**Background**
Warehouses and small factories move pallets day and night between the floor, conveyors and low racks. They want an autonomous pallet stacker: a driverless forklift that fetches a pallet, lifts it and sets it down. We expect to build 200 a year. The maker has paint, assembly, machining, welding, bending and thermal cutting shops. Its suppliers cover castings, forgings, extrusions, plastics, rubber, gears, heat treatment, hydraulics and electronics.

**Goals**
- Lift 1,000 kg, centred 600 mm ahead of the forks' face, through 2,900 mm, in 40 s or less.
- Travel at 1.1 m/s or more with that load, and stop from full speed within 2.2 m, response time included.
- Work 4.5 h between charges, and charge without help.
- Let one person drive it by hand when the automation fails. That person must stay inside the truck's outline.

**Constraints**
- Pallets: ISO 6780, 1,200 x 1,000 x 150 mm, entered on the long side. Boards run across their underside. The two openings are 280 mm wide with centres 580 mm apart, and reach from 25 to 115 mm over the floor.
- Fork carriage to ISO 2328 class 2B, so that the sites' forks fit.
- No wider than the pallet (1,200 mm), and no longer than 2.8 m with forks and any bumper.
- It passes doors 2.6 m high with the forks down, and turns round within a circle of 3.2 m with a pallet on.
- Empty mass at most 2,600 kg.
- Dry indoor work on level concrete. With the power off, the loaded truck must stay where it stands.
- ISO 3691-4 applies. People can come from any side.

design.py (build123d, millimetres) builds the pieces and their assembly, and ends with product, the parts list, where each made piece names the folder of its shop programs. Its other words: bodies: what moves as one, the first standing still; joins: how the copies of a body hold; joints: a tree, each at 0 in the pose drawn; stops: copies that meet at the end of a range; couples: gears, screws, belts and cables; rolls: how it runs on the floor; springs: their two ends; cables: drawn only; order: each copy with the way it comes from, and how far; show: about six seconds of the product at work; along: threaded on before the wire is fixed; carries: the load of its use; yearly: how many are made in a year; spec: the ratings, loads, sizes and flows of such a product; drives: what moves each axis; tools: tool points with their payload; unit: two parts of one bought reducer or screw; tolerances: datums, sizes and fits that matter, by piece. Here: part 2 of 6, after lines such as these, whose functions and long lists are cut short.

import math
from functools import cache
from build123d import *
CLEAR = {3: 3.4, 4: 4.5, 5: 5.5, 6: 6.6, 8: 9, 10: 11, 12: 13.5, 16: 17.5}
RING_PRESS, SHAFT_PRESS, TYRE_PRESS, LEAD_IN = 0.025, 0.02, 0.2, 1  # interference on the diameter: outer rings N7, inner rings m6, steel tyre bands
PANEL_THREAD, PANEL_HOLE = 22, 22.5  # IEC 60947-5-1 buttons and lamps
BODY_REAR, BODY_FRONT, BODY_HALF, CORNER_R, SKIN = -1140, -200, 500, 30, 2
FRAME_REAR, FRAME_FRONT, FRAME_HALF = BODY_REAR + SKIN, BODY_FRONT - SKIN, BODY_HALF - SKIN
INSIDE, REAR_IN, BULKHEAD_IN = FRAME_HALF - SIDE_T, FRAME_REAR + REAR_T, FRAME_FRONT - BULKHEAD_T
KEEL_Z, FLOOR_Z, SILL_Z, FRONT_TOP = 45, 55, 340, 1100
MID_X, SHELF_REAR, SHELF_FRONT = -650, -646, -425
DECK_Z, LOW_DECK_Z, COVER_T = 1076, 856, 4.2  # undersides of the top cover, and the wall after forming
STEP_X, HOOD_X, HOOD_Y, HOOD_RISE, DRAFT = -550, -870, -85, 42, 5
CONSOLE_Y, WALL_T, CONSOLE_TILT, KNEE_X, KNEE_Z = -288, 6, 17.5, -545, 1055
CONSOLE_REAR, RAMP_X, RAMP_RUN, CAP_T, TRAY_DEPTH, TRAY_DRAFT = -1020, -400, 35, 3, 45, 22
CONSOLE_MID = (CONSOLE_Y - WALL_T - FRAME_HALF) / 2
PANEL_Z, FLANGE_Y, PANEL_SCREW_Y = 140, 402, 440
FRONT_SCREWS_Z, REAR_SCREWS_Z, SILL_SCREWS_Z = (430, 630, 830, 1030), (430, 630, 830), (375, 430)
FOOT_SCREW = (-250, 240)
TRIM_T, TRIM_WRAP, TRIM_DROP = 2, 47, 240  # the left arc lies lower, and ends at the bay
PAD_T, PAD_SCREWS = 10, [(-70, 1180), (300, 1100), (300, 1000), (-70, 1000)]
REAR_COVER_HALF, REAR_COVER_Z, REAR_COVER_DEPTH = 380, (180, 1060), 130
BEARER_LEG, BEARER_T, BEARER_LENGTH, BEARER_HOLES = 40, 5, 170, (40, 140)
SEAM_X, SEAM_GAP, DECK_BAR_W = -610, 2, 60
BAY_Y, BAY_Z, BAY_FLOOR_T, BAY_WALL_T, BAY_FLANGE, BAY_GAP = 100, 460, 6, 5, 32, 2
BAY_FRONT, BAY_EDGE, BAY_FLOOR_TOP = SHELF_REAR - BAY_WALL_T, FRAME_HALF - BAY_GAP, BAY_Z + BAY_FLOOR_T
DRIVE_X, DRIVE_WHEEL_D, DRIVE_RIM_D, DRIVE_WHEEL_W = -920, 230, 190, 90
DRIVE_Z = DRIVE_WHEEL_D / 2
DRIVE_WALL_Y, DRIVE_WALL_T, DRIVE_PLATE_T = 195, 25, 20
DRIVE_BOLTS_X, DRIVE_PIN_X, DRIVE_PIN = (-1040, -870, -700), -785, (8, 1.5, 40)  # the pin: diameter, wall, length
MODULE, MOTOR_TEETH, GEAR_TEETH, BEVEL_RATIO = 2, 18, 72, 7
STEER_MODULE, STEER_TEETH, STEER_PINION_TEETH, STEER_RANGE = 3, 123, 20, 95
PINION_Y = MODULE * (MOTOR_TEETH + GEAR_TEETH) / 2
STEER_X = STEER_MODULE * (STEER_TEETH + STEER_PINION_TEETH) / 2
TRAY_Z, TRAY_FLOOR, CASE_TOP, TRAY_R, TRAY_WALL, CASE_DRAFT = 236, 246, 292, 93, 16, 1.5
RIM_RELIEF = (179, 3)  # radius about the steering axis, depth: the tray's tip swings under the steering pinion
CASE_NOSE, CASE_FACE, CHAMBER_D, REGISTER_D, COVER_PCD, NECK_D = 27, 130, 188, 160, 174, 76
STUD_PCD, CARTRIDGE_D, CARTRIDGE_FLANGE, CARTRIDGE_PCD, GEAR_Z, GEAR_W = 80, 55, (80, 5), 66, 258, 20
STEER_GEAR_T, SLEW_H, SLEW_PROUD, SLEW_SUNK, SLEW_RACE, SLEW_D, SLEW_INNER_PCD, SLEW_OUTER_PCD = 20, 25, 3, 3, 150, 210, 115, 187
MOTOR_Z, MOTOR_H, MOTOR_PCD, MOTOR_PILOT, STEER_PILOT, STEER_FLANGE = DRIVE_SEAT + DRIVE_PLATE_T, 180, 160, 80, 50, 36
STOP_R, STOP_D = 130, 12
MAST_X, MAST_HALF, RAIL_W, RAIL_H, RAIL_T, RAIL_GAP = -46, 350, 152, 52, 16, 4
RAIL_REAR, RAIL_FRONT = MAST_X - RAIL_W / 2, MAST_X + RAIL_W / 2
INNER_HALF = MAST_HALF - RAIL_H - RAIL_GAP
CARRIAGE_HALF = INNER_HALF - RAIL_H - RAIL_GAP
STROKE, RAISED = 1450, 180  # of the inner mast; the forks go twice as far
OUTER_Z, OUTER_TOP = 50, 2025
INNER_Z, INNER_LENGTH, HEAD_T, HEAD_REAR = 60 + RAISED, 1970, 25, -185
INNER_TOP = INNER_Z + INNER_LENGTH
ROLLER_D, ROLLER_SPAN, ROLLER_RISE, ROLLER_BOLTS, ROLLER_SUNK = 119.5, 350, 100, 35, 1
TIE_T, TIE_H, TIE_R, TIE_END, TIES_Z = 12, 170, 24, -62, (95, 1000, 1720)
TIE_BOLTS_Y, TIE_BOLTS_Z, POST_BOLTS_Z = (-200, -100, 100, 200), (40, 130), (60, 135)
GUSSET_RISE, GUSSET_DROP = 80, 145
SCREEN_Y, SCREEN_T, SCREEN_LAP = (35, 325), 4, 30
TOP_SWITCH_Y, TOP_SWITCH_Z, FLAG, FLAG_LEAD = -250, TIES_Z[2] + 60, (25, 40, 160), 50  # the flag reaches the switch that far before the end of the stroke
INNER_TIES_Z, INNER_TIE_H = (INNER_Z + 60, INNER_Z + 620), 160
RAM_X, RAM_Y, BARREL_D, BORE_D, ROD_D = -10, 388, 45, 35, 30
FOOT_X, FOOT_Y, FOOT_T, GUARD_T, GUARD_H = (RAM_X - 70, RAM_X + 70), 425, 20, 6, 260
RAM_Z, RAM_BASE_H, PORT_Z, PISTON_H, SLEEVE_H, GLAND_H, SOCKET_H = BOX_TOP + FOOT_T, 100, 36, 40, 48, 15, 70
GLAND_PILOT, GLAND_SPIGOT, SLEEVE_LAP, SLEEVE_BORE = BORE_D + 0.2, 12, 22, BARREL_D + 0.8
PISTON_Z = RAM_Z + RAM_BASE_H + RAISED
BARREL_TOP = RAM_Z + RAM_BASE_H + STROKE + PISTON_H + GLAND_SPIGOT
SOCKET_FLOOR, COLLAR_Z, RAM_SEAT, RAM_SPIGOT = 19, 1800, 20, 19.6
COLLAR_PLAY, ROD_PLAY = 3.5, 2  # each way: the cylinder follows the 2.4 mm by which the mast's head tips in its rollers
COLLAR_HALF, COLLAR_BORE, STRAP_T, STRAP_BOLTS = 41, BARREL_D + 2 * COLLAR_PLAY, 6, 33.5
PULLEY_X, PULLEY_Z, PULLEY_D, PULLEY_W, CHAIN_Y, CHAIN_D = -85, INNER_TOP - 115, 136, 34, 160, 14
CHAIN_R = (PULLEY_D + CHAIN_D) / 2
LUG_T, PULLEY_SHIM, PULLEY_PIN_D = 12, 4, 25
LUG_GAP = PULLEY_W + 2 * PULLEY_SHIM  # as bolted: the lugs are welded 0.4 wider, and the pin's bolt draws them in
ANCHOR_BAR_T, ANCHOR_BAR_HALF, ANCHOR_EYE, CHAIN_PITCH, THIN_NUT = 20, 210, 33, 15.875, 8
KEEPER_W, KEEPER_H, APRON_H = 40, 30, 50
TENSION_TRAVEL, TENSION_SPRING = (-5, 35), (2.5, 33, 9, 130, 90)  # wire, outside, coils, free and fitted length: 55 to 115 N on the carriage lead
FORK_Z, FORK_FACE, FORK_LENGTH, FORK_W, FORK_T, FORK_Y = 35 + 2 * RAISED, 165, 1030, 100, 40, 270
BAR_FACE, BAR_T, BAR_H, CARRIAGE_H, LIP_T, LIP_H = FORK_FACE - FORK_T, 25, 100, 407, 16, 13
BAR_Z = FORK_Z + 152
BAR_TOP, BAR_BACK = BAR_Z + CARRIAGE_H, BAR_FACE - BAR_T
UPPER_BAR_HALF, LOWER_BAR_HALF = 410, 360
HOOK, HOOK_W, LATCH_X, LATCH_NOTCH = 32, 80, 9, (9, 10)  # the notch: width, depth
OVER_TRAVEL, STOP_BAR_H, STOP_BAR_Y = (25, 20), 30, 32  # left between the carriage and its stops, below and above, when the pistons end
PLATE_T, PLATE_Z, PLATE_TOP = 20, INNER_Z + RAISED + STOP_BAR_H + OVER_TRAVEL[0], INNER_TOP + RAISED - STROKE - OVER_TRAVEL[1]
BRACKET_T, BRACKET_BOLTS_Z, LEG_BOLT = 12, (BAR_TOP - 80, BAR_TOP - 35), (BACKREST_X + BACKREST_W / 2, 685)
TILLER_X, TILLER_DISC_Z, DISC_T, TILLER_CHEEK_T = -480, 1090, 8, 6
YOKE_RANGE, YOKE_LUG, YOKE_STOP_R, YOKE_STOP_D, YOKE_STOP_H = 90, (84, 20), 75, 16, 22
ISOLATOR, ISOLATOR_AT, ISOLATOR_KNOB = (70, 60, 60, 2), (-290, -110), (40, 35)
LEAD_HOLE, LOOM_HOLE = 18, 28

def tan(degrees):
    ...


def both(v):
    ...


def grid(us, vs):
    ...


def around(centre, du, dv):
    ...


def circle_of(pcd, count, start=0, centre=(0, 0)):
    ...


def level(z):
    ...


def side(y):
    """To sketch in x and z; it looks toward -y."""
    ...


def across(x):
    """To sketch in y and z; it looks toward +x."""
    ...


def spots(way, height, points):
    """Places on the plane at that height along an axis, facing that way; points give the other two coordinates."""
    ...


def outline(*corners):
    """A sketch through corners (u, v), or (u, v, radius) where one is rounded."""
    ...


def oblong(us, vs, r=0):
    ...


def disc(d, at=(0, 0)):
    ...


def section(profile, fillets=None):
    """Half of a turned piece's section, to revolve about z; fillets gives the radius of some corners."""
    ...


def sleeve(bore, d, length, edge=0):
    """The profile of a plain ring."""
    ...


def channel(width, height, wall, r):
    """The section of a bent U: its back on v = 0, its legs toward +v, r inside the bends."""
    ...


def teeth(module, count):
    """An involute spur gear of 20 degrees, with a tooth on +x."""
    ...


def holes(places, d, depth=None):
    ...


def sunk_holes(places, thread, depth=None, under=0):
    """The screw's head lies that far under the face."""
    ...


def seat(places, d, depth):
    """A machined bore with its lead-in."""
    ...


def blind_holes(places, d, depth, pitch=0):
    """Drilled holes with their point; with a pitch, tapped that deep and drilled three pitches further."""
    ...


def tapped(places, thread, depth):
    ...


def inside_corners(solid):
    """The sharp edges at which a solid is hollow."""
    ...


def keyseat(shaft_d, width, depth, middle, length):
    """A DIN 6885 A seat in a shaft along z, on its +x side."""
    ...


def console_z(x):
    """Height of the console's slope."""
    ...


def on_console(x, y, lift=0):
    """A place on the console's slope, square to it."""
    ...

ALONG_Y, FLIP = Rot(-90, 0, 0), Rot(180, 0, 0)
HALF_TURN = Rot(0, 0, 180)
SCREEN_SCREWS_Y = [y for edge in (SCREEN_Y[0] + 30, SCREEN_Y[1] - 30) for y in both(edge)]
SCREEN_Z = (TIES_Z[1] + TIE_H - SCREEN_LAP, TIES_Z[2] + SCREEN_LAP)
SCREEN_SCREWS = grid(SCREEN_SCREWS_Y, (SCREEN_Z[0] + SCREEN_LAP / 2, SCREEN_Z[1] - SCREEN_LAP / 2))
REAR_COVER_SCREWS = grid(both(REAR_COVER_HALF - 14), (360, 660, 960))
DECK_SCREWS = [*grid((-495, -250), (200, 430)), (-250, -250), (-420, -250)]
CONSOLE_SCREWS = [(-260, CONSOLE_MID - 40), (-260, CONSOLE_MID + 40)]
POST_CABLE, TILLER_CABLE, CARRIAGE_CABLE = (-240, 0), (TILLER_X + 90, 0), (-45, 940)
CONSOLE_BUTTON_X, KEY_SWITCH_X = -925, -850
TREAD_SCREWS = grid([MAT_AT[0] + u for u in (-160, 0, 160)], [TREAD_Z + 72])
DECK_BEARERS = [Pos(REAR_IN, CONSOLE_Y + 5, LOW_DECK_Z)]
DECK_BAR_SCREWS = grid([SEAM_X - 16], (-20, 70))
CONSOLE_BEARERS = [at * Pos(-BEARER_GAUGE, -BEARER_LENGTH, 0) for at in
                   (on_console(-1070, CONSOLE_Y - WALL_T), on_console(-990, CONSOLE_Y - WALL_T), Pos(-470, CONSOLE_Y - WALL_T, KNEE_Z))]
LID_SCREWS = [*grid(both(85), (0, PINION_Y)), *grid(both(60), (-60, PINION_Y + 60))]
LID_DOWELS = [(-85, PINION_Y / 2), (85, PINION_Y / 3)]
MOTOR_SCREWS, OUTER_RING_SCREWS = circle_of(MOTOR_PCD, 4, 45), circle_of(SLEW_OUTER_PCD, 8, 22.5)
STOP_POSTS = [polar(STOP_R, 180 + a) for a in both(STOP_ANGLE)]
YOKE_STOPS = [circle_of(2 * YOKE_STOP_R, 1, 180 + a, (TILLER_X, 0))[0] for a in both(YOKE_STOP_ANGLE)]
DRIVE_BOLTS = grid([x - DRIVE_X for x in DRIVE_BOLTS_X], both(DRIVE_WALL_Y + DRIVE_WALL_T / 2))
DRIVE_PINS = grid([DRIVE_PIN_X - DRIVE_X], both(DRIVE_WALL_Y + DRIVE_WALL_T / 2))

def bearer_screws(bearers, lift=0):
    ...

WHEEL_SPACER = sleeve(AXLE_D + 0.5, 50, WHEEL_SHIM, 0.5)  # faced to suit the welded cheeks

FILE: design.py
@cache
def make_wheel_spacer():
    with BuildPart() as part:
        revolve(section(WHEEL_SPACER), Axis.Z)
    return part.part


# ================================================================ covers
def side_panel(top_edge, rear_screws):
    """A panel of the right side that wraps both corners above the sill."""
    notch, rear, front = SILL_Z + 5, BODY_REAR + CORNER_R + 5, BODY_FRONT - CORNER_R - 5
    with BuildPart() as part:
        extrude(Pos((BODY_REAR + BODY_FRONT) / 2, -BODY_HALF, PANEL_Z) * channel(BODY_FRONT - BODY_REAR, BODY_HALF - FLANGE_Y, SKIN, CORNER_R - SKIN), 1200)
        extrude(side(0) * outline((rear, PANEL_Z, 5), (front, PANEL_Z, 5), (front, notch, 3), (BODY_FRONT, notch), (BODY_FRONT, FRONT_TOP), *top_edge, (BODY_REAR, notch), (rear, notch, 3)),
                BODY_HALF, mode=Mode.INTERSECT)
        holes(spots("+x", BODY_FRONT, grid([-PANEL_SCREW_Y], FRONT_SCREWS_Z)) + spots("-x", BODY_REAR, grid([-PANEL_SCREW_Y], rear_screws)), CLEAR[6] + 1, 2 * SKIN)
        holes(spots("-y", -BODY_HALF, [FOOT_SCREW]), CLEAR[6] + 1, 2 * SKIN)
    return part.part


@cache
def make_right_panel():
    crest = BODY_REAR + CORNER_R + 10
    return side_panel([(RAMP_X + 55, FRONT_TOP, 40), (RAMP_X + 10, KNEE_Z, 40), (KNEE_X, KNEE_Z, 150), (crest, console_z(crest), 30), (BODY_REAR, console_z(crest))], REAR_SCREWS_Z)


@cache
def make_left_panel():
    low, sill = LOW_DECK_Z + 12, BAY_Z - BAY_GAP
    with BuildPart() as part:
        add(mirror(side_panel([(STEP_X - 15, FRONT_TOP, 60), (BAY_FRONT, low, 150), (BAY_FRONT, sill, 30), (BODY_REAR, sill)], SILL_SCREWS_Z), Plane.XZ, mode=Mode.PRIVATE))
        holes(spots("+y", BODY_HALF, TREAD_SCREWS), CLEAR[6] + 1, 2 * SKIN)
    return part.part


def trim(drop):
    """The orange arc of the right side, a bonded strip that runs on round the rear corner."""
    corner, rear, foot = BODY_REAR + CORNER_R + 2, BODY_REAR - TRIM_T, PANEL_Z + 2
    with BuildPart() as part:
        extrude(Pos((BODY_REAR + BODY_FRONT) / 2, -BODY_HALF - TRIM_T, PANEL_Z) * channel(BODY_FRONT - BODY_REAR + 2 * TRIM_T, TRIM_WRAP, TRIM_T, CORNER_R), 1200)
        extrude(side(0) * outline((rear, 1094 - drop), (corner, 1094 - drop), (-790, 1060 - drop, 900), (-462, 905 - drop, 330), (-382, foot, 3), (-596, foot, 3),
                                  (-596, 895 - drop, 220), (-870, 1012 - drop, 600), (corner, 1028 - drop), (rear, 1028 - drop)), BODY_HALF + TRIM_T, mode=Mode.INTERSECT)
    return part.part


@cache
def make_right_trim():
    return trim(0)


@cache
def make_left_trim():
    with BuildPart() as part:
        add(mirror(trim(TRIM_DROP), Plane.XZ, mode=Mode.PRIVATE))
        split(bisect_by=across(BAY_FRONT + BAY_GAP))
    return part.part


@cache
def make_back_pad():
    foot = LOW_DECK_Z + COVER_T + 5
    with BuildPart() as part:
        extrude(across(REAR_IN) * outline((CONSOLE_Y + 5, foot, 5), (442, foot, 5), (442, 1142, 75), (-100, 1250, 400), (CONSOLE_Y + 5, 1250, 10)), PAD_T)
        holes(spots("+x", REAR_IN, PAD_SCREWS), CLEAR[6] + 2)
    return part.part


def mound(plan, z, height, top_r, foot_r):
    """A drafted rise on the solid that is being built, rounded at its top and at its foot."""
    extrude(level(z) * plan, height, taper=DRAFT)
    fillet(edges().filter_by_position(Axis.Z, z + height - 0.01, z + height + 0.01), top_r)
    rim = [e for e in edges().filter_by_position(Axis.Z, z - 0.01, z + 0.01) if (level(z) * plan).distance_to(e.position_at(0.5)) < 0.01]
    fillet(rim, foot_r)


def top_cover_form(skin):
    """The forming tool of the top cover, grown by skin: low deck, front deck and hood."""
    rise = DECK_Z - LOW_DECK_Z
    out = skin + rise * tan(DRAFT)
    with BuildPart() as part:
        extrude(level(LOW_DECK_Z - 20) * oblong((-1200, 0), (-480, 700)), 20 + skin)
        mound(outline((HOOD_X - out, -400, 60), (-80, -400, 60), (-80, 620, 60), (STEP_X - out, 620, 60), (STEP_X - out, HOOD_Y + out, 60 - out), (HOOD_X - out, HOOD_Y + out, 60 + out)),
              LOW_DECK_Z + skin, rise, 20 + skin, 20 - skin)
        mound(oblong((HOOD_X + 45 - skin, -485 + skin), (CONSOLE_Y + 22 - skin, HOOD_Y - 40 + skin), 35 + skin), DECK_Z + skin, HOOD_RISE, 18 + skin, 12 - skin)
        extrude(level(LOW_DECK_Z - 20) * oblong((BODY_REAR, BODY_FRONT), (CONSOLE_Y - 15, BODY_HALF + 15)), 400, mode=Mode.INTERSECT)
    return part.part


def top_cover_half(rear, front, left):
    """Top cover and deck cover are formed as one sheet and trimmed apart."""
    with BuildPart() as part:
        add(top_cover_form(COVER_T))
        add(top_cover_form(0), mode=Mode.SUBTRACT)
        extrude(level(LOW_DECK_Z) * oblong((rear, front), (CONSOLE_Y + 3, left)), 400, mode=Mode.INTERSECT)
    return part.part


@cache
def make_top_cover():
    """It lifts off the drive unit."""
    with BuildPart() as part:
        add(top_cover_half(REAR_IN + PAD_T + 2, SEAM_X - SEAM_GAP / 2, BAY_Y + BAY_FLANGE))
        holes(spots("+z", LOW_DECK_Z, DECK_BAR_SCREWS) + bearer_screws(DECK_BEARERS), CLEAR[5] + 2, 2 * COVER_T)
    return part.part


@cache
def make_deck_cover():
    with BuildPart() as part:
        add(top_cover_half(SEAM_X + SEAM_GAP / 2, BULKHEAD_IN - 2, FRAME_HALF - 4))
        holes(spots("+z", DECK_Z, DECK_SCREWS), CLEAR[5] + 2, 2 * COVER_T)
        holes(spots("+z", DECK_Z, YOKE_STOPS), YOKE_STOP_D + 3, 2 * COVER_T)
        holes(spots("+z", DECK_Z, [(TILLER_X, 0), POST_CABLE, TILLER_CABLE]), LOOM_HOLE + 2, 2 * COVER_T)
        holes(spots("+z", DECK_Z, [ISOLATOR_AT]), ISOLATOR_KNOB[0] + 4, 2 * COVER_T)
    return part.part


def console_form(skin):
    """The forming tool of the console cover, grown by skin: slope, flat and ramp, with a tray against the wall."""
    rear, lean, ramp = CONSOLE_REAR - 40, tan(CONSOLE_TILT / 2), tan(math.degrees(math.atan2(DECK_Z - KNEE_Z, RAMP_RUN)) / 2)
    slope = on_console(KNEE_X, CONSOLE_Y, skin)
    tray = outline((-320, 90, 40), (-290, -20, 120), (-40, -190, 40), (-40, 90, 40))
    tray = offset(tray, -skin * tan(45 - TRAY_DRAFT / 2)) if skin else tray
    with BuildPart() as part:
        extrude(side(-150) * outline((rear, 950), (-190, 950), (-190, DECK_Z + skin), (RAMP_X + RAMP_RUN - skin * ramp, DECK_Z + skin, 30 + skin), (RAMP_X - skin * ramp, KNEE_Z + skin, 30 - skin),
                                     (KNEE_X + skin * lean, KNEE_Z + skin, 60 - skin), (rear, console_z(rear) + skin * math.hypot(1, tan(CONSOLE_TILT)))), 380)
        extrude(slope * tray, -TRAY_DEPTH, taper=TRAY_DRAFT, mode=Mode.SUBTRACT)
        fillet(part.faces().filter_by(lambda f: abs(Plane(slope).to_local_coords(f.center()).Z + TRAY_DEPTH) < 0.01)[0].edges(), 16 - skin)
        fillet(part.edges().filter_by(lambda e: (slope * tray).distance_to(e.position_at(0.5)) < 0.01), 6 + skin)
    return part.part


@cache
def make_console_cover():
    with BuildPart() as part:
        add(console_form(COVER_T))
        add(console_form(0), mode=Mode.SUBTRACT)
        extrude(level(960) * oblong((CONSOLE_REAR, BULKHEAD_IN - 2), (4 - FRAME_HALF, CONSOLE_Y - WALL_T - 2)), 400, mode=Mode.INTERSECT)
        holes(spots("+z", DECK_Z, CONSOLE_SCREWS) + bearer_screws(CONSOLE_BEARERS[1:]), CLEAR[5] + 2, 2 * COVER_T)
        holes([on_console(x, CONSOLE_MID - 20) for x in (CONSOLE_BUTTON_X, KEY_SWITCH_X)], PANEL_HOLE, 2 * COVER_T)
    return part.part


@cache
def make_console_cap():
    """Drawn flat, in the frame of its bearer."""
    inner, outer = BEARER_LENGTH - 1, BEARER_LENGTH + WALL_T - CONSOLE_Y - BODY_HALF
    with BuildPart() as part:
        extrude(outline((-46, inner, 3), (-46, outer, CORNER_R), (76, outer, 3), (76, inner, 3)), CAP_T)
        holes(bearer_screws([Pos()]), CLEAR[5])
    return part.part


def rear_cover_form(skin):
    """The forming tool of the rear cover, grown by skin; z points to the rear and y up."""
    out = skin * tan(45 - DRAFT / 2)
    with BuildPart() as part:
        extrude(level(-20) * oblong(both(REAR_COVER_HALF + 30), (REAR_COVER_Z[0] - 30, REAR_COVER_Z[1] + 30)), 20 + skin)
        mound(oblong(both(REAR_COVER_HALF - 35 + out), (REAR_COVER_Z[0] + 18 - out, REAR_COVER_Z[1] - 18 + out), 110 + out), skin, REAR_COVER_DEPTH, 55 + skin, 10 - skin)
    return part.part


REAR_COVER_AT = spots("-x", FRAME_REAR, [(0, 0)])[0]
VENTS = grid(range(-220, 221, 40), range(660, 781, 40))


@cache
def make_rear_cover():
    with BuildPart() as part:
        add(rear_cover_form(COVER_T))
        add(rear_cover_form(0), mode=Mode.SUBTRACT)
        extrude(oblong(both(REAR_COVER_HALF), REAR_COVER_Z), 2 * REAR_COVER_DEPTH, mode=Mode.INTERSECT)
        holes(spots("+z", 0, REAR_COVER_SCREWS), CLEAR[5] + 2, 2 * COVER_T)
        holes(spots("+z", REAR_COVER_DEPTH, VENTS), 11, 2 * COVER_T)
    return part.part


# ================================================================ drive unit, about the steering axis
ON_WHEEL_AXIS, ON_PINION_AXIS = Pos(0, 0, DRIVE_Z) * ALONG_Y, Pos(0, PINION_Y, 0)
PINION_SEAT_Z, PINION_BEARING, PINION_CUP_W = 200, (25, 47, 15), 11.5  # two 32005 to ISO 355, back to back
SHAFT_BEARING, COVER_BEARING = (40, 68, 19), (30, 55, 17)  # 32008, 32006
PINION_ABUTMENT, SHAFT_ABUTMENT, COVER_ABUTMENT, CAGE_ROOM = 30, 46, 36, 3.5  # the largest shoulder that clears the cage at each cone's small end, and its least length
SHAFT_SEAT_Y, CROWN_Y, FLANGE_Y0, FLANGE_T, WEB_T = 38, 100, 10, 14, 14
CHAMBER_BACK, REGISTER_Y, SHIM_T = 70, CASE_FACE - 12, 0.5
CROWN_BORE, CROWN_HUB_D, CROWN_HUB_Y, CROWN_END_Y, SHAFT_TAPER, CONE_EDGE = 38, 58, 62, 124, 4, 1
SHAFT_SEAL, NECK_BORE, CARTRIDGE_Z = (50, 72, 8), 48, PINION_SEAT_Z + 3
WEBS_Y, WEBS_REACH, WEB_WALL = (67, 119), (88, 80), 14  # they take the wheel's moment past the tray's floor, into its walls
NOSE_SEAT, CUP_SEAT, CONE_SEAT, TYRE_SEAT = SHAFT_BEARING[1] - RING_PRESS, (COVER_BEARING[1] - RING_PRESS) / 2, (SHAFT_BEARING[0] + SHAFT_PRESS) / 2, (DRIVE_RIM_D + TYRE_PRESS) / 2


def stadium(r):
    with BuildSketch() as sketch, Locations((0, PINION_Y / 2)):
        SlotCenterToCenter(PINION_Y, 2 * r, rotation=90)
    return sketch.sketch


def gear_case_outside(stock=0):
    """Tray, neck and crown wheel chamber as they leave the sand, parted at x = 0; stock lies on the faces that are cut."""
    reach = TRAY_R + 1
    lean, top = reach * tan(CASE_DRAFT), CASE_TOP + stock
    face, nose, crown = CASE_FACE + stock, CASE_NOSE - stock, 0.6 * stock
    with BuildPart() as part:
        extrude(level(TRAY_Z) * stadium(TRAY_R), top + crown - TRAY_Z)
        extrude(side(0) * outline((-reach, TRAY_Z + lean), (0, TRAY_Z), (reach, TRAY_Z + lean), (reach, top), *[(0, top + crown)] * bool(stock), (-reach, top)), 200, both=True, mode=Mode.INTERSECT)
        revolve(level(DRIVE_Z) * outline((0, nose - crown), (46, nose), (46, 46, 6), (CHAMBER_D / 2, 58, 6), (CHAMBER_D / 2, face), (0, face + 2 * crown)), Axis((0, 0, DRIVE_Z), (0, 1, 0)))
        extrude(level(DRIVE_Z + 60) * disc(NECK_D, (0, PINION_Y)), TRAY_FLOOR - DRIVE_Z - 60)
        for y, end in zip(WEBS_Y, WEBS_REACH):
            half, tip = WEB_WALL / 2, WEB_WALL / 2 - end * tan(CASE_DRAFT)
            extrude(level(DRIVE_Z + 30) * outline((-end, y - tip), (0, y - half), (end, y - tip), (end, y + tip), (0, y + half), (-end, y + tip)), TRAY_FLOOR - DRIVE_Z - 33)
        fillet(inside_corners(part.part), 3)
    return part.part


def gear_case_room(stock=0, prints=0):
    """The core: the tray's hollow, the neck's bore and the chamber, with prints of that length."""
    chamber, face, nose = REGISTER_D / 2 - 3, CASE_FACE + prints, CASE_NOSE - prints
    with BuildPart() as part:
        extrude(level(TRAY_FLOOR - 1) * stadium(TRAY_R - TRAY_WALL), CASE_TOP + prints - TRAY_FLOOR + 1)
        fillet(part.edges().group_by(Axis.Z)[0], 4)
        extrude(level(TRAY_FLOOR - 1) * disc(NECK_D + 8, (0, PINION_Y)), 1 + stock, mode=Mode.SUBTRACT)
        extrude(level(DRIVE_Z) * disc(NECK_BORE, (0, PINION_Y)), TRAY_FLOOR + 10 - DRIVE_Z)
        revolve(level(DRIVE_Z) * outline((0, nose), (30, nose), (30, CHAMBER_BACK - 8, 5), (chamber, CHAMBER_BACK, 6), (chamber, face), (0, face)), Axis((0, 0, DRIVE_Z), (0, 1, 0)))
    return part.part


@cache
def make_gear_case():
    with BuildPart() as part:
        add(gear_case_outside())
        add(gear_case_room(), mode=Mode.SUBTRACT)
        extrude(level(CASE_TOP) * (disc(2 * STEER_X) - disc(2 * RIM_RELIEF[0])), -RIM_RELIEF[1], mode=Mode.SUBTRACT)
        seat(spots("+z", TRAY_FLOOR, [(0, PINION_Y)]), CARTRIDGE_D, TRAY_FLOOR - PINION_SEAT_Z)
        seat(spots("+y", CASE_FACE, [(0, DRIVE_Z)]), REGISTER_D, CASE_FACE - REGISTER_Y)
        seat(spots("-y", CASE_NOSE, [(0, DRIVE_Z)]), *SHAFT_SEAL[1:])
        seat(spots("-y", CASE_NOSE + SHAFT_SEAL[2], [(0, DRIVE_Z)]), NOSE_SEAT, SHAFT_SEAT_Y + SHAFT_BEARING[2] - CASE_NOSE - SHAFT_SEAL[2])
        tapped(spots("+z", CASE_TOP, LID_SCREWS), 8, 18)
        blind_holes(spots("+z", CASE_TOP, LID_DOWELS), 8, 16)
        tapped(spots("+z", TRAY_FLOOR, circle_of(CARTRIDGE_PCD, 4, 45, (0, PINION_Y))), 5, 12)
        tapped(spots("+y", CASE_FACE, circle_of(COVER_PCD, 6, 0, (0, DRIVE_Z))), 6, 13)
    return part.part


COVER_END, COVER_SEAT = CASE_FACE + 42, CASE_FACE + 1
SPIGOT_R, COVER_RING_Y = REGISTER_D / 2 - 0.04, CASE_FACE - 5
PLUG_THREAD, DRAIN, FILLER = 10, (0, 66), (0, 152)  # M10 x 1; the oil stands up to the drive gear's underside
CASE_COVER = [(CROWN_HUB_D / 2 + 2, REGISTER_Y + 1, 0.5), (SPIGOT_R, REGISTER_Y + 1, 1), (SPIGOT_R, COVER_RING_Y - 1.7), (REGISTER_D / 2 - 2, COVER_RING_Y - 1.7), (REGISTER_D / 2 - 2, COVER_RING_Y + 1.7), (SPIGOT_R, COVER_RING_Y + 1.7),
              (SPIGOT_R, CASE_FACE), (CHAMBER_D / 2, CASE_FACE), (CHAMBER_D / 2, CASE_FACE + 10, 1), (38, CASE_FACE + 10), (36, COVER_END), (CUP_SEAT, COVER_END, 1),
              (CUP_SEAT, COVER_SEAT), (24, COVER_SEAT), (24, CROWN_END_Y + 1.5), (CROWN_HUB_D / 2 + 2, CROWN_END_Y + 1.5)]
SHAFT_END = COVER_SEAT + COVER_BEARING[2] - 0.5
WHEEL_SHAFT = [(0, FLANGE_Y0 - WEB_T), (22.48, FLANGE_Y0 - WEB_T, 1), (22.48, FLANGE_Y0), (52, FLANGE_Y0, 0.5), (52, FLANGE_Y0 + FLANGE_T, 0.5), (25, FLANGE_Y0 + FLANGE_T), (25, SHAFT_SEAT_Y, 1),
               (CONE_SEAT, SHAFT_SEAT_Y), (CONE_SEAT, CROWN_HUB_Y), (CROWN_BORE / 2, CROWN_HUB_Y + SHAFT_TAPER), (CROWN_BORE / 2, CROWN_END_Y - 1, 0.5), (15, CROWN_END_Y - 1), (15, SHAFT_END, 0.5), (0, SHAFT_END)]
SHAFT_FILLETS = {(25, FLANGE_Y0 + FLANGE_T): 2, (CONE_SEAT, SHAFT_SEAT_Y): CONE_EDGE, (CROWN_BORE / 2, CROWN_HUB_Y + SHAFT_TAPER): 10, (15, CROWN_END_Y - 1): 1}  # corner: radius
CROWN_KEY = (CROWN_BORE, 10, 5, CROWN_END_Y - 28, 50)  # shaft, width, depth of the seat, middle, length; 165 MPa on its flank at the motor's peak
CROWN_SPACER = sleeve(SHAFT_BEARING[0] + 0.2, SHAFT_ABUTMENT, CROWN_HUB_Y - SHIM_T - SHAFT_SEAT_Y - SHAFT_BEARING[2])
SPACER_FLANGE, SPACER_LENGTH = COVER_SEAT - CAGE_ROOM - CROWN_END_Y, COVER_SEAT - SHIM_T - CROWN_END_Y
BEARING_SPACER = [(COVER_BEARING[0] / 2 + 0.1, 0, 0.5), (23, 0, 0.5), (23, SPACER_FLANGE), (COVER_ABUTMENT / 2, SPACER_FLANGE), (COVER_ABUTMENT / 2, SPACER_LENGTH), (COVER_BEARING[0] / 2 + 0.1, SPACER_LENGTH)]
DRIVE_RIM = [(22.5, FLANGE_Y0 - WEB_T, 0.5), (75, FLANGE_Y0 - WEB_T), (77, -DRIVE_WHEEL_W / 2), (TYRE_SEAT, -DRIVE_WHEEL_W / 2, 2), (TYRE_SEAT, DRIVE_WHEEL_W / 2, 2),
             (77, DRIVE_WHEEL_W / 2), (75, FLANGE_Y0), (22.5, FLANGE_Y0, 1)]
CARTRIDGE_R, CARTRIDGE_SEAT, CARTRIDGE_TOP = CARTRIDGE_D / 2 - 0.01, (PINION_BEARING[1] - RING_PRESS) / 2, TRAY_FLOOR + CARTRIDGE_FLANGE[1]
CARTRIDGE_RIB = (PINION_SEAT_Z + PINION_BEARING[2], TRAY_FLOOR - PINION_BEARING[2])  # both cups back on to it
PINION_CARTRIDGE = [(CARTRIDGE_SEAT, CARTRIDGE_Z, 0.5), (CARTRIDGE_R, CARTRIDGE_Z, 1), (CARTRIDGE_R, TRAY_FLOOR), (CARTRIDGE_FLANGE[0] / 2, TRAY_FLOOR), (CARTRIDGE_FLANGE[0] / 2, CARTRIDGE_TOP, 0.5),
                    (CARTRIDGE_SEAT, CARTRIDGE_TOP, 1), (CARTRIDGE_SEAT, CARTRIDGE_RIB[1]), (20.5, CARTRIDGE_RIB[1]), (20.5, CARTRIDGE_RIB[0]), (CARTRIDGE_SEAT, CARTRIDGE_RIB[0])]
CONE_SPACER = sleeve(PINION_BEARING[0] + 0.2, PINION_ABUTMENT, CARTRIDGE_RIB[1] - CARTRIDGE_RIB[0], 0.3)  # faced to suit; it sets the bearings' play
PINION_W, STEER_PINION_W, MOTOR_PINION_BORE, GEAR_BORE = GEAR_W + 4, 32, 14, 20
MOTOR_PINION = sleeve(MOTOR_PINION_BORE, MODULE * (MOTOR_TEETH + 2), PINION_W)
STEER_PINION = sleeve(GEAR_BORE, STEER_MODULE * (STEER_PINION_TEETH + 2), STEER_PINION_W)
DRIVE_GEAR = [(GEAR_BORE / 2, TRAY_FLOOR - GEAR_Z), (17, TRAY_FLOOR - GEAR_Z, 0.5), (17, 0), (MODULE * (GEAR_TEETH + 2) / 2, 0), (MODULE * (GEAR_TEETH + 2) / 2, GEAR_W), (GEAR_BORE / 2, GEAR_W)]
KEYWAY = {14: (5, 9.3), 20: (6, 12.8), 38: (10, 22.3)}  # DIN 6885: width, and the hub's groove from the axis
NOSE_SEAL = (60, 75, 8)


def keyway(bore):
    width, reach = KEYWAY[bore]
    extrude(oblong((0, reach), both(width / 2)), 300, both=True, mode=Mode.SUBTRACT)


@cache
def make_case_cover():
    with BuildPart() as part:
        revolve(section(CASE_COVER), Axis.Z)
        holes(spots("+z", CASE_FACE, circle_of(COVER_PCD, 6)), CLEAR[6])
        holes(spots("+z", CASE_FACE, [DRAIN]), PLUG_THREAD)
    return part.part


@cache
def make_wheel_shaft():
    with BuildPart() as part:
        revolve(section(WHEEL_SHAFT, SHAFT_FILLETS), Axis.Z)
        keyseat(*CROWN_KEY)
        holes(spots("-z", FLANGE_Y0, circle_of(STUD_PCD, 5)), 12)
        tapped(spots("+z", SHAFT_END, [(0, 0)]), 10, 20)
    return part.part


@cache
def make_drive_rim():
    with BuildPart() as part:
        revolve(section(DRIVE_RIM), Axis.Z)
        holes(spots("+z", FLANGE_Y0, circle_of(STUD_PCD, 5)), CLEAR[12])
    return part.part


@cache
def make_pinion_cartridge():
    with BuildPart() as part:
        revolve(section(PINION_CARTRIDGE), Axis.Z)
        sunk_holes(spots("+z", CARTRIDGE_TOP, circle_of(CARTRIDGE_PCD, 4, 45)), 5)
    return part.part


@cache
def make_cone_spacer():
    with BuildPart() as part:
        revolve(section(CONE_SPACER), Axis.Z)
    return part.part


@cache
def make_crown_spacer():
    with BuildPart() as part:
        revolve(section(CROWN_SPACER), Axis.Z)
    return part.part


@cache
def make_bearing_spacer():
    with BuildPart() as part:
        revolve(section(BEARING_SPACER), Axis.Z)
    return part.part


def spur_gear(blank, module, count):
    with BuildPart() as part:
        revolve(section(blank), Axis.Z)
        extrude(level(-20) * teeth(module, count), 60, mode=Mode.INTERSECT)
        keyway(2 * blank[0][0])
    return part.part


@cache
def make_motor_pinion():
    return spur_gear(MOTOR_PINION, MODULE, MOTOR_TEETH)


@cache
def make_drive_gear():
    return spur_gear(DRIVE_GEAR, MODULE, GEAR_TEETH)


@cache
def make_steering_pinion():
    return spur_gear(STEER_PINION, STEER_MODULE, STEER_PINION_TEETH)


def steering_gear(rim):
    """The steering gear is also the lid of the gear case; flange sealant closes the joint and its screws."""
    with BuildPart() as part:
        extrude(rim, STEER_GEAR_T)
        top = lambda points: spots("+z", STEER_GEAR_T, points)
        holes(top([(0, 0)]), NOSE_SEAL[0] + 2)
        seat(top([(0, 0)]), SLEW_RACE + 0.1, SLEW_SUNK)  # centres the slewing ring
        seat(spots("+z", STEER_GEAR_T - SLEW_SUNK, [(0, 0)]), NOSE_SEAL[1], NOSE_SEAL[2])
        sunk_holes(top(LID_SCREWS), 8)
        holes(top(LID_DOWELS), 8.05)
        holes(top(circle_of(SLEW_INNER_PCD, 6)), 8)
        holes(top([(-STOP_R, 0)]), STOP_D)
        holes(top([FILLER]), PLUG_THREAD)
    return part.part


@cache
def make_steering_gear():
    return steering_gear(teeth(STEER_MODULE, STEER_TEETH))


@cache
def make_drive_plate():
    with BuildPart() as part:
        extrude(oblong((-153, MID_X - DRIVE_X - 5), both(DRIVE_WALL_Y + DRIVE_WALL_T + 5), 20), DRIVE_PLATE_T)
        top = lambda points: spots("+z", DRIVE_PLATE_T, points)
        seat(spots("-z", 0, [(0, 0)]), SLEW_D, SLEW_SUNK)  # centres the slewing ring on both motors
        holes(top([(0, 0)]), MOTOR_PILOT)
        holes(top([(STEER_X, 0)]), STEER_PILOT)
        holes(top(DRIVE_PINS), DRIVE_PIN[0])
        holes(top(DRIVE_BOLTS), CLEAR[12])
        holes(top([FILLER]), 30)  # to reach the filler plug
        sunk_holes(top(OUTER_RING_SCREWS), 8)
        holes(top(MOTOR_SCREWS), 8)
        holes(top(around((STEER_X, 0), STEER_FLANGE, STEER_FLANGE)), 6)
        holes(top(STOP_POSTS + [(-STOP_R, 0)]), STOP_D)  # two stop posts, and the zero switch's M12 x 1
    return part.part


# ================================================================ mast
RAIL_SECTION = [(-RAIL_W / 2, 0), (RAIL_W / 2, 0), (RAIL_W / 2, RAIL_H), (RAIL_W / 2 - RAIL_T, RAIL_H), (RAIL_W / 2 - RAIL_T, RAIL_T),
                (RAIL_T - RAIL_W / 2, RAIL_T), (RAIL_T - RAIL_W / 2, RAIL_H), (-RAIL_W / 2, RAIL_H)]  # a rolled channel, its back on y = 0
ROLLERS_Z = (ROLLER_RISE, ROLLER_RISE + ROLLER_SPAN)  # over the foot of an inner rail
PIN_ACCESS = 30  # lets the reamer and a straight driver through to the pulley pins


@cache
def make_outer_rail():
    with BuildPart() as part:
        extrude(outline(*RAIL_SECTION), OUTER_TOP - OUTER_Z)
    return part.part


@cache
def make_inner_rail():
    with BuildPart() as part:
        extrude(outline(*RAIL_SECTION), INNER_LENGTH)
        sunk_holes(spots("+y", RAIL_T, [p for z in ROLLERS_Z for p in around((0, z), ROLLER_BOLTS, ROLLER_BOLTS)]), 10, RAIL_T + 1, ROLLER_SUNK)
        holes(spots("+x", 0, [(STOP_BAR_Y, STOP_BAR_H / 2)]), 10)  # for the stop bar, either way round
        holes(spots("+y", RAIL_T, grid(both(PULLEY_X - MAST_X), [PULLEY_Z - INNER_Z])), PIN_ACCESS)  # either way round
    return part.part

@cache
def make_mast_tie():
    with BuildPart() as part:
        extrude(Pos(FRAME_FRONT, 0, 0) * Rot(0, 0, -90) * channel(2 * (MAST_HALF + TIE_T), TIE_END - FRAME_FRONT, TIE_T, TIE_R), TIE_H)
        holes(spots("-x", FRAME_FRONT, grid(TIE_BOLTS_Y, TIE_BOLTS_Z)), CLEAR[12])
        holes(spots("-x", FRAME_FRONT, grid([0], POST_BOLTS_Z)), CLEAR[6])
        holes(spots("-x", FRAME_FRONT, grid(SCREEN_SCREWS_Y, (SCREEN_LAP / 2, TIE_H - SCREEN_LAP / 2))), 6)
        holes(spots("-x", FRAME_FRONT, [(y, z - TIES_Z[2]) for y, z in SWITCH_SCREWS]), 4)
    return part.part


def tie_gusset(*corners):
    with BuildPart() as part:
        extrude(side(TIE_T / 2) * outline((FRAME_FRONT + TIE_T + TIE_R, 0), *corners, (TIE_END, 0)), TIE_T)
    return part.part


@cache
def make_upper_gusset():
    rear = FRAME_FRONT + TIE_T + TIE_R
    return tie_gusset((rear, GUSSET_RISE, 5), (TIE_END, 10, 5))


@cache
def make_lower_gusset():
    rear = FRAME_FRONT + TIE_T + TIE_R
    return tie_gusset((rear, -60, 20), (RAIL_REAR, -GUSSET_DROP, 10), (TIE_END, -GUSSET_DROP, 10))


@cache
def make_mast_screen():
    """A clear guard between the tiller and the moving ties"""
    with BuildPart() as part:
        extrude(across(FRAME_FRONT - SCREEN_T) * oblong(SCREEN_Y, SCREEN_Z), SCREEN_T)
        holes(spots("+x", FRAME_FRONT, [p for p in SCREEN_SCREWS if p[0] > 0]), CLEAR[6] + 2)
    return part.part


ANCHOR_X, FRONT_CHAIN_X = PULLEY_X - CHAIN_R, PULLEY_X + CHAIN_R
CABLE_GLAND, TENSION_GUIDE, TENSION_WASHER = 16, 22, 2  # M16 x 1.5
TENSION_TOP, TENSION_FOOT = ANCHOR_BAR_T - TENSION_TRAVEL[0], -TENSION_SPRING[4]  # over the anchor bar's underside
TENSION_BORE, TENSION_THREAD = 14.5, 10
TENSION_SLEEVE = [(TENSION_BORE / 2, TENSION_FOOT - 5), (17, TENSION_FOOT - 5, 0.5), (17, TENSION_FOOT), (13, TENSION_FOOT), (13, -TENSION_TRAVEL[1], 0.5), (TENSION_GUIDE / 2 - 0.1, -TENSION_TRAVEL[1]),
                  (TENSION_GUIDE / 2 - 0.1, TENSION_TOP, 0.5), (TENSION_BORE / 2, TENSION_TOP)]


@cache
def make_anchor_bar():
    with BuildPart() as part:
        extrude(oblong((FRAME_FRONT + TIE_T, RAIL_REAR - TIE_T - 5), both(ANCHOR_BAR_HALF)), ANCHOR_BAR_T)
        holes(spots("+z", 0, grid([ANCHOR_X], both(CHAIN_Y))), CLEAR[16])
        holes(spots("+z", 0, [(ANCHOR_X, 0)]), TENSION_GUIDE)
    return part.part


@cache
def make_tension_sleeve():
    """It carries the carriage lead's gland, and gives way on its spring as the chains stretch"""
    with BuildPart() as part:
        revolve(section(TENSION_SLEEVE), Axis.Z)
        holes(spots("+z", TENSION_TOP, [(0, 0)]), CABLE_GLAND, TENSION_THREAD)
    return part.part


@cache
def make_tension_spring():
    wire, outside, _, _, fitted = TENSION_SPRING
    with BuildPart() as part:
        revolve(section(sleeve(outside - 2 * wire, outside, fitted)), Axis.Z)
    return part.part


@cache
def make_mast_foot():
    """It stands on the wheel box and carries a cylinder. y is measured from the rail's back."""
    with BuildPart() as part:
        extrude(oblong([x - RAM_X for x in FOOT_X], (0, FOOT_Y - MAST_HALF)), FOOT_T)
        holes(spots("+z", 0, [(0, RAM_Y - MAST_HALF)]), RAM_SEAT)
        holes(spots("+y", FOOT_Y - MAST_HALF, [(0, FOOT_T / 2)]), 8, FOOT_Y - RAM_Y)  # a set screw keeps the cylinder's spigot
    return part.part


def foot_guard(hose_side):
    width, depth = FOOT_X[1] - FOOT_X[0] - 6, FOOT_Y - MAST_HALF - 3
    with BuildPart() as part:
        extrude(Pos(0, depth, 0) * HALF_TURN * channel(width, depth, GUARD_T, 8), GUARD_H)
        extrude(across(0) * outline((-1, -1), (depth - 22, -1), (depth - 22, 56, 8), (-1, 56)), hose_side * width, mode=Mode.SUBTRACT)
    return part.part


@cache
def make_left_foot_guard():
    return foot_guard(-1)


@cache
def make_right_foot_guard():
    return foot_guard(1)


COLLAR_REACH = RAM_Y - MAST_HALF + COLLAR_BORE / 2


@cache
def make_cylinder_collar():
    """A fork that a strap closes, so that the cylinder comes out sideways."""
    with BuildPart() as part:
        extrude(oblong(both(COLLAR_HALF), (0, COLLAR_REACH)), TIE_T)
        with BuildSketch(), Locations((0, COLLAR_REACH)):
            SlotCenterToCenter(COLLAR_BORE, COLLAR_BORE, rotation=90)
        extrude(amount=TIE_T, mode=Mode.SUBTRACT)
        tapped(spots("+y", COLLAR_REACH, grid(both(STRAP_BOLTS), [TIE_T / 2])), 5, 12)
    return part.part


@cache
def make_collar_strap():
    with BuildPart() as part:
        extrude(oblong(both(COLLAR_HALF), (COLLAR_REACH, COLLAR_REACH + STRAP_T)), TIE_T)
        holes(spots("+y", COLLAR_REACH, grid(both(STRAP_BOLTS), [TIE_T / 2])), CLEAR[5])
    return part.part


@cache
def make_inner_tie():
    with BuildPart() as part:
        extrude(across(-TIE_T) * outline((-INNER_HALF + 10, 0), (INNER_HALF - 10, 0), (INNER_HALF - 10, INNER_TIE_H), (-INNER_HALF + 10, INNER_TIE_H)), TIE_T)
    return part.part


@cache
def make_top_flag():
    """The only steel that comes within the top switch's range: 5 mm, where both ties pass at 30"""
    with BuildPart() as part:
        extrude(oblong((-FLAG[0], 0), both(FLAG[1] / 2)), -FLAG[2])
    return part.part


@cache
def make_mast_head():
    ear, tip = 36, RAM_Y + 36
    half = [(RAIL_FRONT + 4, INNER_HALF + 6), (RAM_X + ear, tip, 34), (RAM_X - ear, tip, 34), (RAM_X - ear - 30, INNER_HALF + 6, 20), (HEAD_REAR, INNER_HALF + 6, 10)]
    with BuildPart() as part:
        extrude(outline(*half, *[(p[0], -p[1], *p[2:]) for p in half[::-1]]), HEAD_T)
        holes(spots("+z", HEAD_T, grid([RAM_X], both(RAM_Y))), ROD_WASHER[1] + 2 * ROD_PLAY + 2)
    return part.part


@cache
def make_head_cheek():
    with BuildPart() as part:
        extrude(side(TIE_T / 2) * outline((RAIL_REAR, 0), (HEAD_REAR + 2, 0), (HEAD_REAR + 2, -130, 55), (RAIL_REAR, -130)), TIE_T)
    return part.part


@cache
def make_head_tie():
    with BuildPart() as part:
        extrude(across(HEAD_REAR + 2) * oblong(both(INNER_HALF - TIE_T - 4), (-70, 0)), TIE_T)
    return part.part


@cache
def make_head_apron():
    with BuildPart() as part:
        extrude(across(RAIL_FRONT - TIE_T) * oblong(both(CARRIAGE_HALF - PLATE_T - 8), (-APRON_H, 0)), TIE_T)
    return part.part


@cache
def make_pulley_keeper():
    """It leaves 5 mm over the pulley's flanges, so that a slack chain or lead can't climb out"""
    with BuildPart() as part:
        extrude(oblong(both(KEEPER_W), both(KEEPER_W / 2)), -KEEPER_H)
    return part.part


@cache
def make_pulley_lug():
    top = INNER_TOP - PULLEY_Z
    with BuildPart() as part:
        extrude(side(LUG_T / 2) * outline((-55, top), (-28, -32, 28), (28, -32, 28), (55, top)), LUG_T)
        holes(spots("+y", 0, [(0, 0)]), PULLEY_PIN_D)
    return part.part


@cache
def make_carriage_stop():
    with BuildPart() as part:
        extrude(across(0) * oblong(both(INNER_HALF - 4), (0, STOP_BAR_H)), TIE_T)
        holes(spots("+x", 0, grid(both(INNER_HALF - STOP_BAR_Y), [STOP_BAR_H / 2])), CLEAR[10])
    return part.part


# ---------------------------------------------------------------- chain pulleys, on two 6205 bearings each
PULLEY_BEARING, PULLEY_FLANGE = (25, 52, 15), 6
PULLEY_SEAT = (PULLEY_BEARING[1] - RING_PRESS) / 2
PULLEY = [(PULLEY_SEAT, 0, 0.5), (PULLEY_D / 2 + 12, 0, 1), (PULLEY_D / 2 + 12, PULLEY_FLANGE), (PULLEY_D / 2, PULLEY_FLANGE), (PULLEY_D / 2, PULLEY_W - PULLEY_FLANGE), (PULLEY_D / 2 + 12, PULLEY_W - PULLEY_FLANGE),
          (PULLEY_D / 2 + 12, PULLEY_W, 1), (PULLEY_SEAT, PULLEY_W, 0.5), (PULLEY_SEAT, PULLEY_W - PULLEY_BEARING[2]), (23, PULLEY_W - PULLEY_BEARING[2]), (23, PULLEY_BEARING[2]), (PULLEY_SEAT, PULLEY_BEARING[2])]
PIN_GRIP = LUG_GAP + 2 * LUG_T
PULLEY_PIN = [(0, 1 - PIN_GRIP), (PULLEY_PIN_D / 2 - 0.01, 1 - PIN_GRIP, 1), (PULLEY_PIN_D / 2 - 0.01, 0), (17, 0), (17, 5, 1), (0, 5)]
PULLEY_SPACER = sleeve(PULLEY_PIN_D + 0.3, 32, PULLEY_SHIM)
RELIEF, STUD_NECK = 4, 6.7  # behind a thread: width, and radius for M16
ANCHOR_STEM, ANCHOR_H, CHAIN_W, CHAIN_PIN, CHAIN_PIN_GRIP = 90, ANCHOR_EYE + 8, 12, 6, 28
CHAIN_ANCHOR = [(0, -ANCHOR_STEM), (8, -ANCHOR_STEM, 1.5), (8, -RELIEF), (STUD_NECK, -RELIEF), (STUD_NECK, 0), (14, 0, 0.5), (14, ANCHOR_H, 1), (0, ANCHOR_H)]
# ISO 4347 clevis for LH1022: three fingers lace with the two plates of an outer link, so the pin works in four shear planes
LINK_T, LINK_Y, ANCHOR_SLOT = 2.4, 3.7, (2.7, 17)  # an outer plate's thickness, and its middle; a slot's width and depth


@cache
def make_pulley():
    with BuildPart() as part:
        revolve(section(PULLEY), Axis.Z)
    return part.part


@cache
def make_pulley_pin():
    with BuildPart() as part:
        revolve(section(PULLEY_PIN), Axis.Z)
        tapped(spots("-z", 1 - PIN_GRIP, [(0, 0)]), 10, 20)
    return part.part


@cache
def make_pulley_spacer():
    with BuildPart() as part:
        revolve(section(PULLEY_SPACER), Axis.Z)
    return part.part


@cache
def make_chain_anchor():
    with BuildPart() as part:
        revolve(section(CHAIN_ANCHOR), Axis.Z)
        for y in both(LINK_Y):
            extrude(Pos(0, y, ANCHOR_H) * oblong(both(20), both(ANCHOR_SLOT[0] / 2)), -ANCHOR_SLOT[1], mode=Mode.SUBTRACT)
        holes(spots("+y", 0, [(0, ANCHOR_EYE)]), CHAIN_PIN)
    return part.part


# ---------------------------------------------------------------- single-acting cylinders
WELD_SPIGOT, PORT_THREAD, PORT_FLAT, GLAND_THREAD, FINE_PITCH, BARREL_MOUTH = 8, 14, (20, 26), 45, 1.5, 38  # the flat: from the axis, width
THREAD_FOOT, OIL_WAY, VENT = 21, 8, (2.5, 32)  # the vent: diameter, under the barrel's top
OIL_POOL = (30, 1)  # diameter, depth: it lets the oil under a piston that has bottomed
CYLINDER_BASE = [(0, 2 - FOOT_T), (RAM_SPIGOT / 2, 2 - FOOT_T, 1), (RAM_SPIGOT / 2, 0), (BARREL_D / 2, 0, 1), (BARREL_D / 2, RAM_BASE_H - WELD_SPIGOT, 2), (BORE_D / 2 - 0.1, RAM_BASE_H - WELD_SPIGOT), (BORE_D / 2 - 0.1, RAM_BASE_H, 1), (0, RAM_BASE_H)]
HEAD_SLEEVE = [(SLEEVE_BORE / 2, -SLEEVE_LAP, 0.5), (30, -SLEEVE_LAP, 3), (30, SLEEVE_H, 1), (GLAND_THREAD / 2, SLEEVE_H), (GLAND_THREAD / 2, THREAD_FOOT), (GLAND_THREAD / 2 + 0.3, THREAD_FOOT), (GLAND_THREAD / 2 + 0.3, THREAD_FOOT - RELIEF),
               (BARREL_MOUTH / 2, THREAD_FOOT - RELIEF, 1), (BARREL_MOUTH / 2, 0), (SLEEVE_BORE / 2, 0)]
PISTON_SEAL, WIPER, SEAL_Z, PISTON_STUD = (BORE_D - 8, BORE_D, 6), (ROD_D, ROD_D + 10, 7), 8, (16, 24)
ROD_BUSH, GUIDE_BAND, BAND_Z = (ROD_D + 0.06, 34, 30), (BORE_D - 3, BORE_D - 0.06, 9.7), 20  # rod and piston run on these, and the iron stands 0.2 clear
GLAND_BORE, GLAND_NOSE, GLAND_TOP, GLAND_NECK = ROD_D / 2 + 0.25, GLAND_PILOT / 2 - 0.03, SLEEVE_H + GLAND_H, GLAND_THREAD / 2 - 1.2
BUSH_SEAT, BUSH_Z = (ROD_BUSH[1] - 0.05) / 2, GLAND_TOP - WIPER[2] - ROD_BUSH[2]
GLAND = [(GLAND_BORE, 0.5 - GLAND_SPIGOT, 0.3), (GLAND_NOSE, 0.5 - GLAND_SPIGOT, 0.4), (GLAND_NOSE, THREAD_FOOT + 2), (GLAND_THREAD / 2, THREAD_FOOT + 2, 1.2), (GLAND_THREAD / 2, SLEEVE_H - RELIEF), (GLAND_NECK, SLEEVE_H - RELIEF), (GLAND_NECK, SLEEVE_H),
         (29, SLEEVE_H), (29, GLAND_TOP, 1), (WIPER[1] / 2, GLAND_TOP, 0.5), (WIPER[1] / 2, GLAND_TOP - WIPER[2]), (BUSH_SEAT, GLAND_TOP - WIPER[2], 0.5), (BUSH_SEAT, BUSH_Z), (GLAND_BORE, BUSH_Z)]
PISTON_R, PISTON_TOP = BORE_D / 2 - 0.25, PISTON_H + 0.5
PISTON = [(0, 0), (PISTON_R, 0, 1), (PISTON_R, SEAL_Z), (PISTON_SEAL[0] / 2, SEAL_Z), (PISTON_SEAL[0] / 2, SEAL_Z + PISTON_SEAL[2]), (PISTON_R, SEAL_Z + PISTON_SEAL[2]),
          (PISTON_R, BAND_Z), (GUIDE_BAND[0] / 2, BAND_Z), (GUIDE_BAND[0] / 2, BAND_Z + GUIDE_BAND[2]), (PISTON_R, BAND_Z + GUIDE_BAND[2]), (PISTON_R, PISTON_TOP, 0.3), (STUD_NECK, PISTON_TOP),
          (STUD_NECK, PISTON_TOP + RELIEF), (PISTON_STUD[0] / 2, PISTON_TOP + RELIEF), (PISTON_STUD[0] / 2, PISTON_TOP + PISTON_STUD[1], 1.5), (0, PISTON_TOP + PISTON_STUD[1])]
# the rod pushes through a greased pair of DIN 6319 spherical washers; a shoulder screw keeps it in its socket with 0.5 mm of end float
ROD_SCREW, ROD_WASHER, BALL_SEAT_D, BALL_SEAT_H = (12, 30, 10, 16), (13, 24, 2.5), 24, 8  # the screw: shoulder and its length, thread and its length
SOCKET_BORE, SOCKET_HOLE = ROD_D + 2 * ROD_PLAY, ROD_SCREW[0] + 2 * ROD_PLAY + 0.5
ROD_SOCKET = [(SOCKET_BORE / 2, 0, 1), (26, 0, 2), (26, SOCKET_H, 2), (SOCKET_HOLE / 2, SOCKET_H), (SOCKET_HOLE / 2, SOCKET_H - SOCKET_FLOOR), (SOCKET_BORE / 2, SOCKET_H - SOCKET_FLOOR)]
BARREL_Z, PISTON_ROD_Z, PORT_X = RAM_Z + RAM_BASE_H - WELD_SPIGOT, PISTON_Z + PISTON_TOP, RAM_X - PORT_FLAT[0]
ROD_TOP, BARREL_H = INNER_TOP - SOCKET_FLOOR - BALL_SEAT_H, BARREL_TOP - BARREL_Z
PISTON_ROD_LENGTH = ROD_TOP - PISTON_ROD_Z
CYLINDER_BARREL = [(BORE_D / 2, 0), (BARREL_D / 2, 0), (BARREL_D / 2, BARREL_H), (GLAND_PILOT / 2, BARREL_H, (BARREL_MOUTH - GLAND_PILOT) / 2),
                   (GLAND_PILOT / 2, BARREL_H - GLAND_SPIGOT), (BORE_D / 2, BARREL_H - GLAND_SPIGOT - 1)]  # with a lead-in for the piston's seal


@cache
def make_cylinder_base():
    with BuildPart() as part:
        revolve(section(CYLINDER_BASE), Axis.Z)
        extrude(level(RAM_BASE_H) * disc(OIL_POOL[0]), -OIL_POOL[1], mode=Mode.SUBTRACT)
        blind_holes(spots("+z", RAM_BASE_H, [(0, 0)]), OIL_WAY, RAM_BASE_H - PORT_Z + 2)
        extrude(across(-PORT_FLAT[0]) * oblong(both(BARREL_D), (PORT_Z - PORT_FLAT[1] / 2, PORT_Z + PORT_FLAT[1] / 2)), -BARREL_D, mode=Mode.SUBTRACT)
        blind_holes(spots("-x", -PORT_FLAT[0], [(0, PORT_Z)]), PORT_THREAD, 15, FINE_PITCH)  # ISO 9974 M14 x 1.5
    return part.part


@cache
def make_cylinder_barrel():
    with BuildPart() as part:
        revolve(section(CYLINDER_BARREL), Axis.Z)
        holes(spots("-x", -BARREL_D / 2, [(0, BARREL_H - VENT[1])]), VENT[0], BARREL_D / 4)
    return part.part


@cache
def make_head_sleeve():
    with BuildPart() as part:
        revolve(section(HEAD_SLEEVE), Axis.Z)
    return part.part


@cache
def make_cylinder_gland():
    with BuildPart() as part:
        revolve(section(GLAND), Axis.Z)
        blind_holes(spots("+z", GLAND_TOP, circle_of(48.5, 2)), 4.5, 6)  # for a pin spanner
    return part.part


@cache
def make_piston_rod():
    with BuildPart() as part:
        extrude(disc(ROD_D), PISTON_ROD_LENGTH)
        tapped(spots("-z", 0, [(0, 0)]), PISTON_STUD[0], PISTON_STUD[1] + 4)
        tapped(spots("+z", PISTON_ROD_LENGTH, [(0, 0)]), ROD_SCREW[2], ROD_SCREW[3] + 4)
    return part.part


@cache
def make_piston():
    with BuildPart() as part:
        revolve(section(PISTON), Axis.Z)
        blind_holes(spots("-z", 0, circle_of(17, 2)), 4.5, 5)  # for a pin spanner
    return part.part


@cache
def make_rod_socket():
    with BuildPart() as part:
        revolve(section(ROD_SOCKET), Axis.Z)
    return part.part


# ================================================================ carriage, forks and backrest
CARRIAGE_ROLLERS_Z = [INNER_Z + RAISED - OVER_TRAVEL[1] + z for z in ROLLERS_Z]
REBATE = BAR_T - LIP_T
LATCH_STEPS = (FORK_Y - 30, FORK_Y, FORK_Y + 30)


@cache
def make_roller_plate():
    rear, back, foot = MAST_X - 60, BAR_BACK - 22, CARRIAGE_ROLLERS_Z[0] - 60
    with BuildPart() as part:
        extrude(side(PLATE_T) * outline((rear, foot, 15), (MAST_X + 60, foot, 15), (MAST_X + 60, PLATE_Z, 10), (back, PLATE_Z, 15), (back, BAR_Z + LIP_H + 8, 10), (BAR_BACK, BAR_Z + LIP_H + 8), (BAR_BACK, BAR_TOP - LIP_H - 8),
                                        (back, BAR_TOP - LIP_H - 8, 10), (RAIL_FRONT + 10, PLATE_TOP), (rear, PLATE_TOP, 15)), PLATE_T)
        extrude(side(PLATE_T) * oblong((MAST_X - 20, BAR_BACK - 50), (CARRIAGE_ROLLERS_Z[0] + 105, CARRIAGE_ROLLERS_Z[1] - 85), 30), PLATE_T, mode=Mode.SUBTRACT)
        holes(spots("+y", 0, [p for z in CARRIAGE_ROLLERS_Z for p in around((MAST_X, z), ROLLER_BOLTS, ROLLER_BOLTS)]), CLEAR[10])
    return part.part


def fork_bar(half):
    """A bar along y, its face on x = 0 and its lip on z = 0."""
    return extrude(side(half) * outline((0, 0), (-LIP_T, 0), (-LIP_T, -LIP_H), (-BAR_T, -LIP_H), (-BAR_T, -BAR_H), (0, -BAR_H)), 2 * half)


@cache
def make_upper_fork_bar():
    with BuildPart() as part:
        fork_bar(UPPER_BAR_HALF)
        with BuildSketch(), Locations(*grid([0], [y for step in LATCH_STEPS for y in both(step)])):
            Rectangle(2 * BAR_T, LATCH_NOTCH[0])
        extrude(amount=-LATCH_NOTCH[1], mode=Mode.SUBTRACT)  # right across the lip: the hook takes the load, and the latch only keeps the fork from sliding
        for way, y in zip(("-y", "+y"), both(UPPER_BAR_HALF)):
            tapped(spots(way, y, grid([-BAR_T / 2], [z - BAR_TOP for z in BRACKET_BOLTS_Z])), 12, 22)
    return part.part
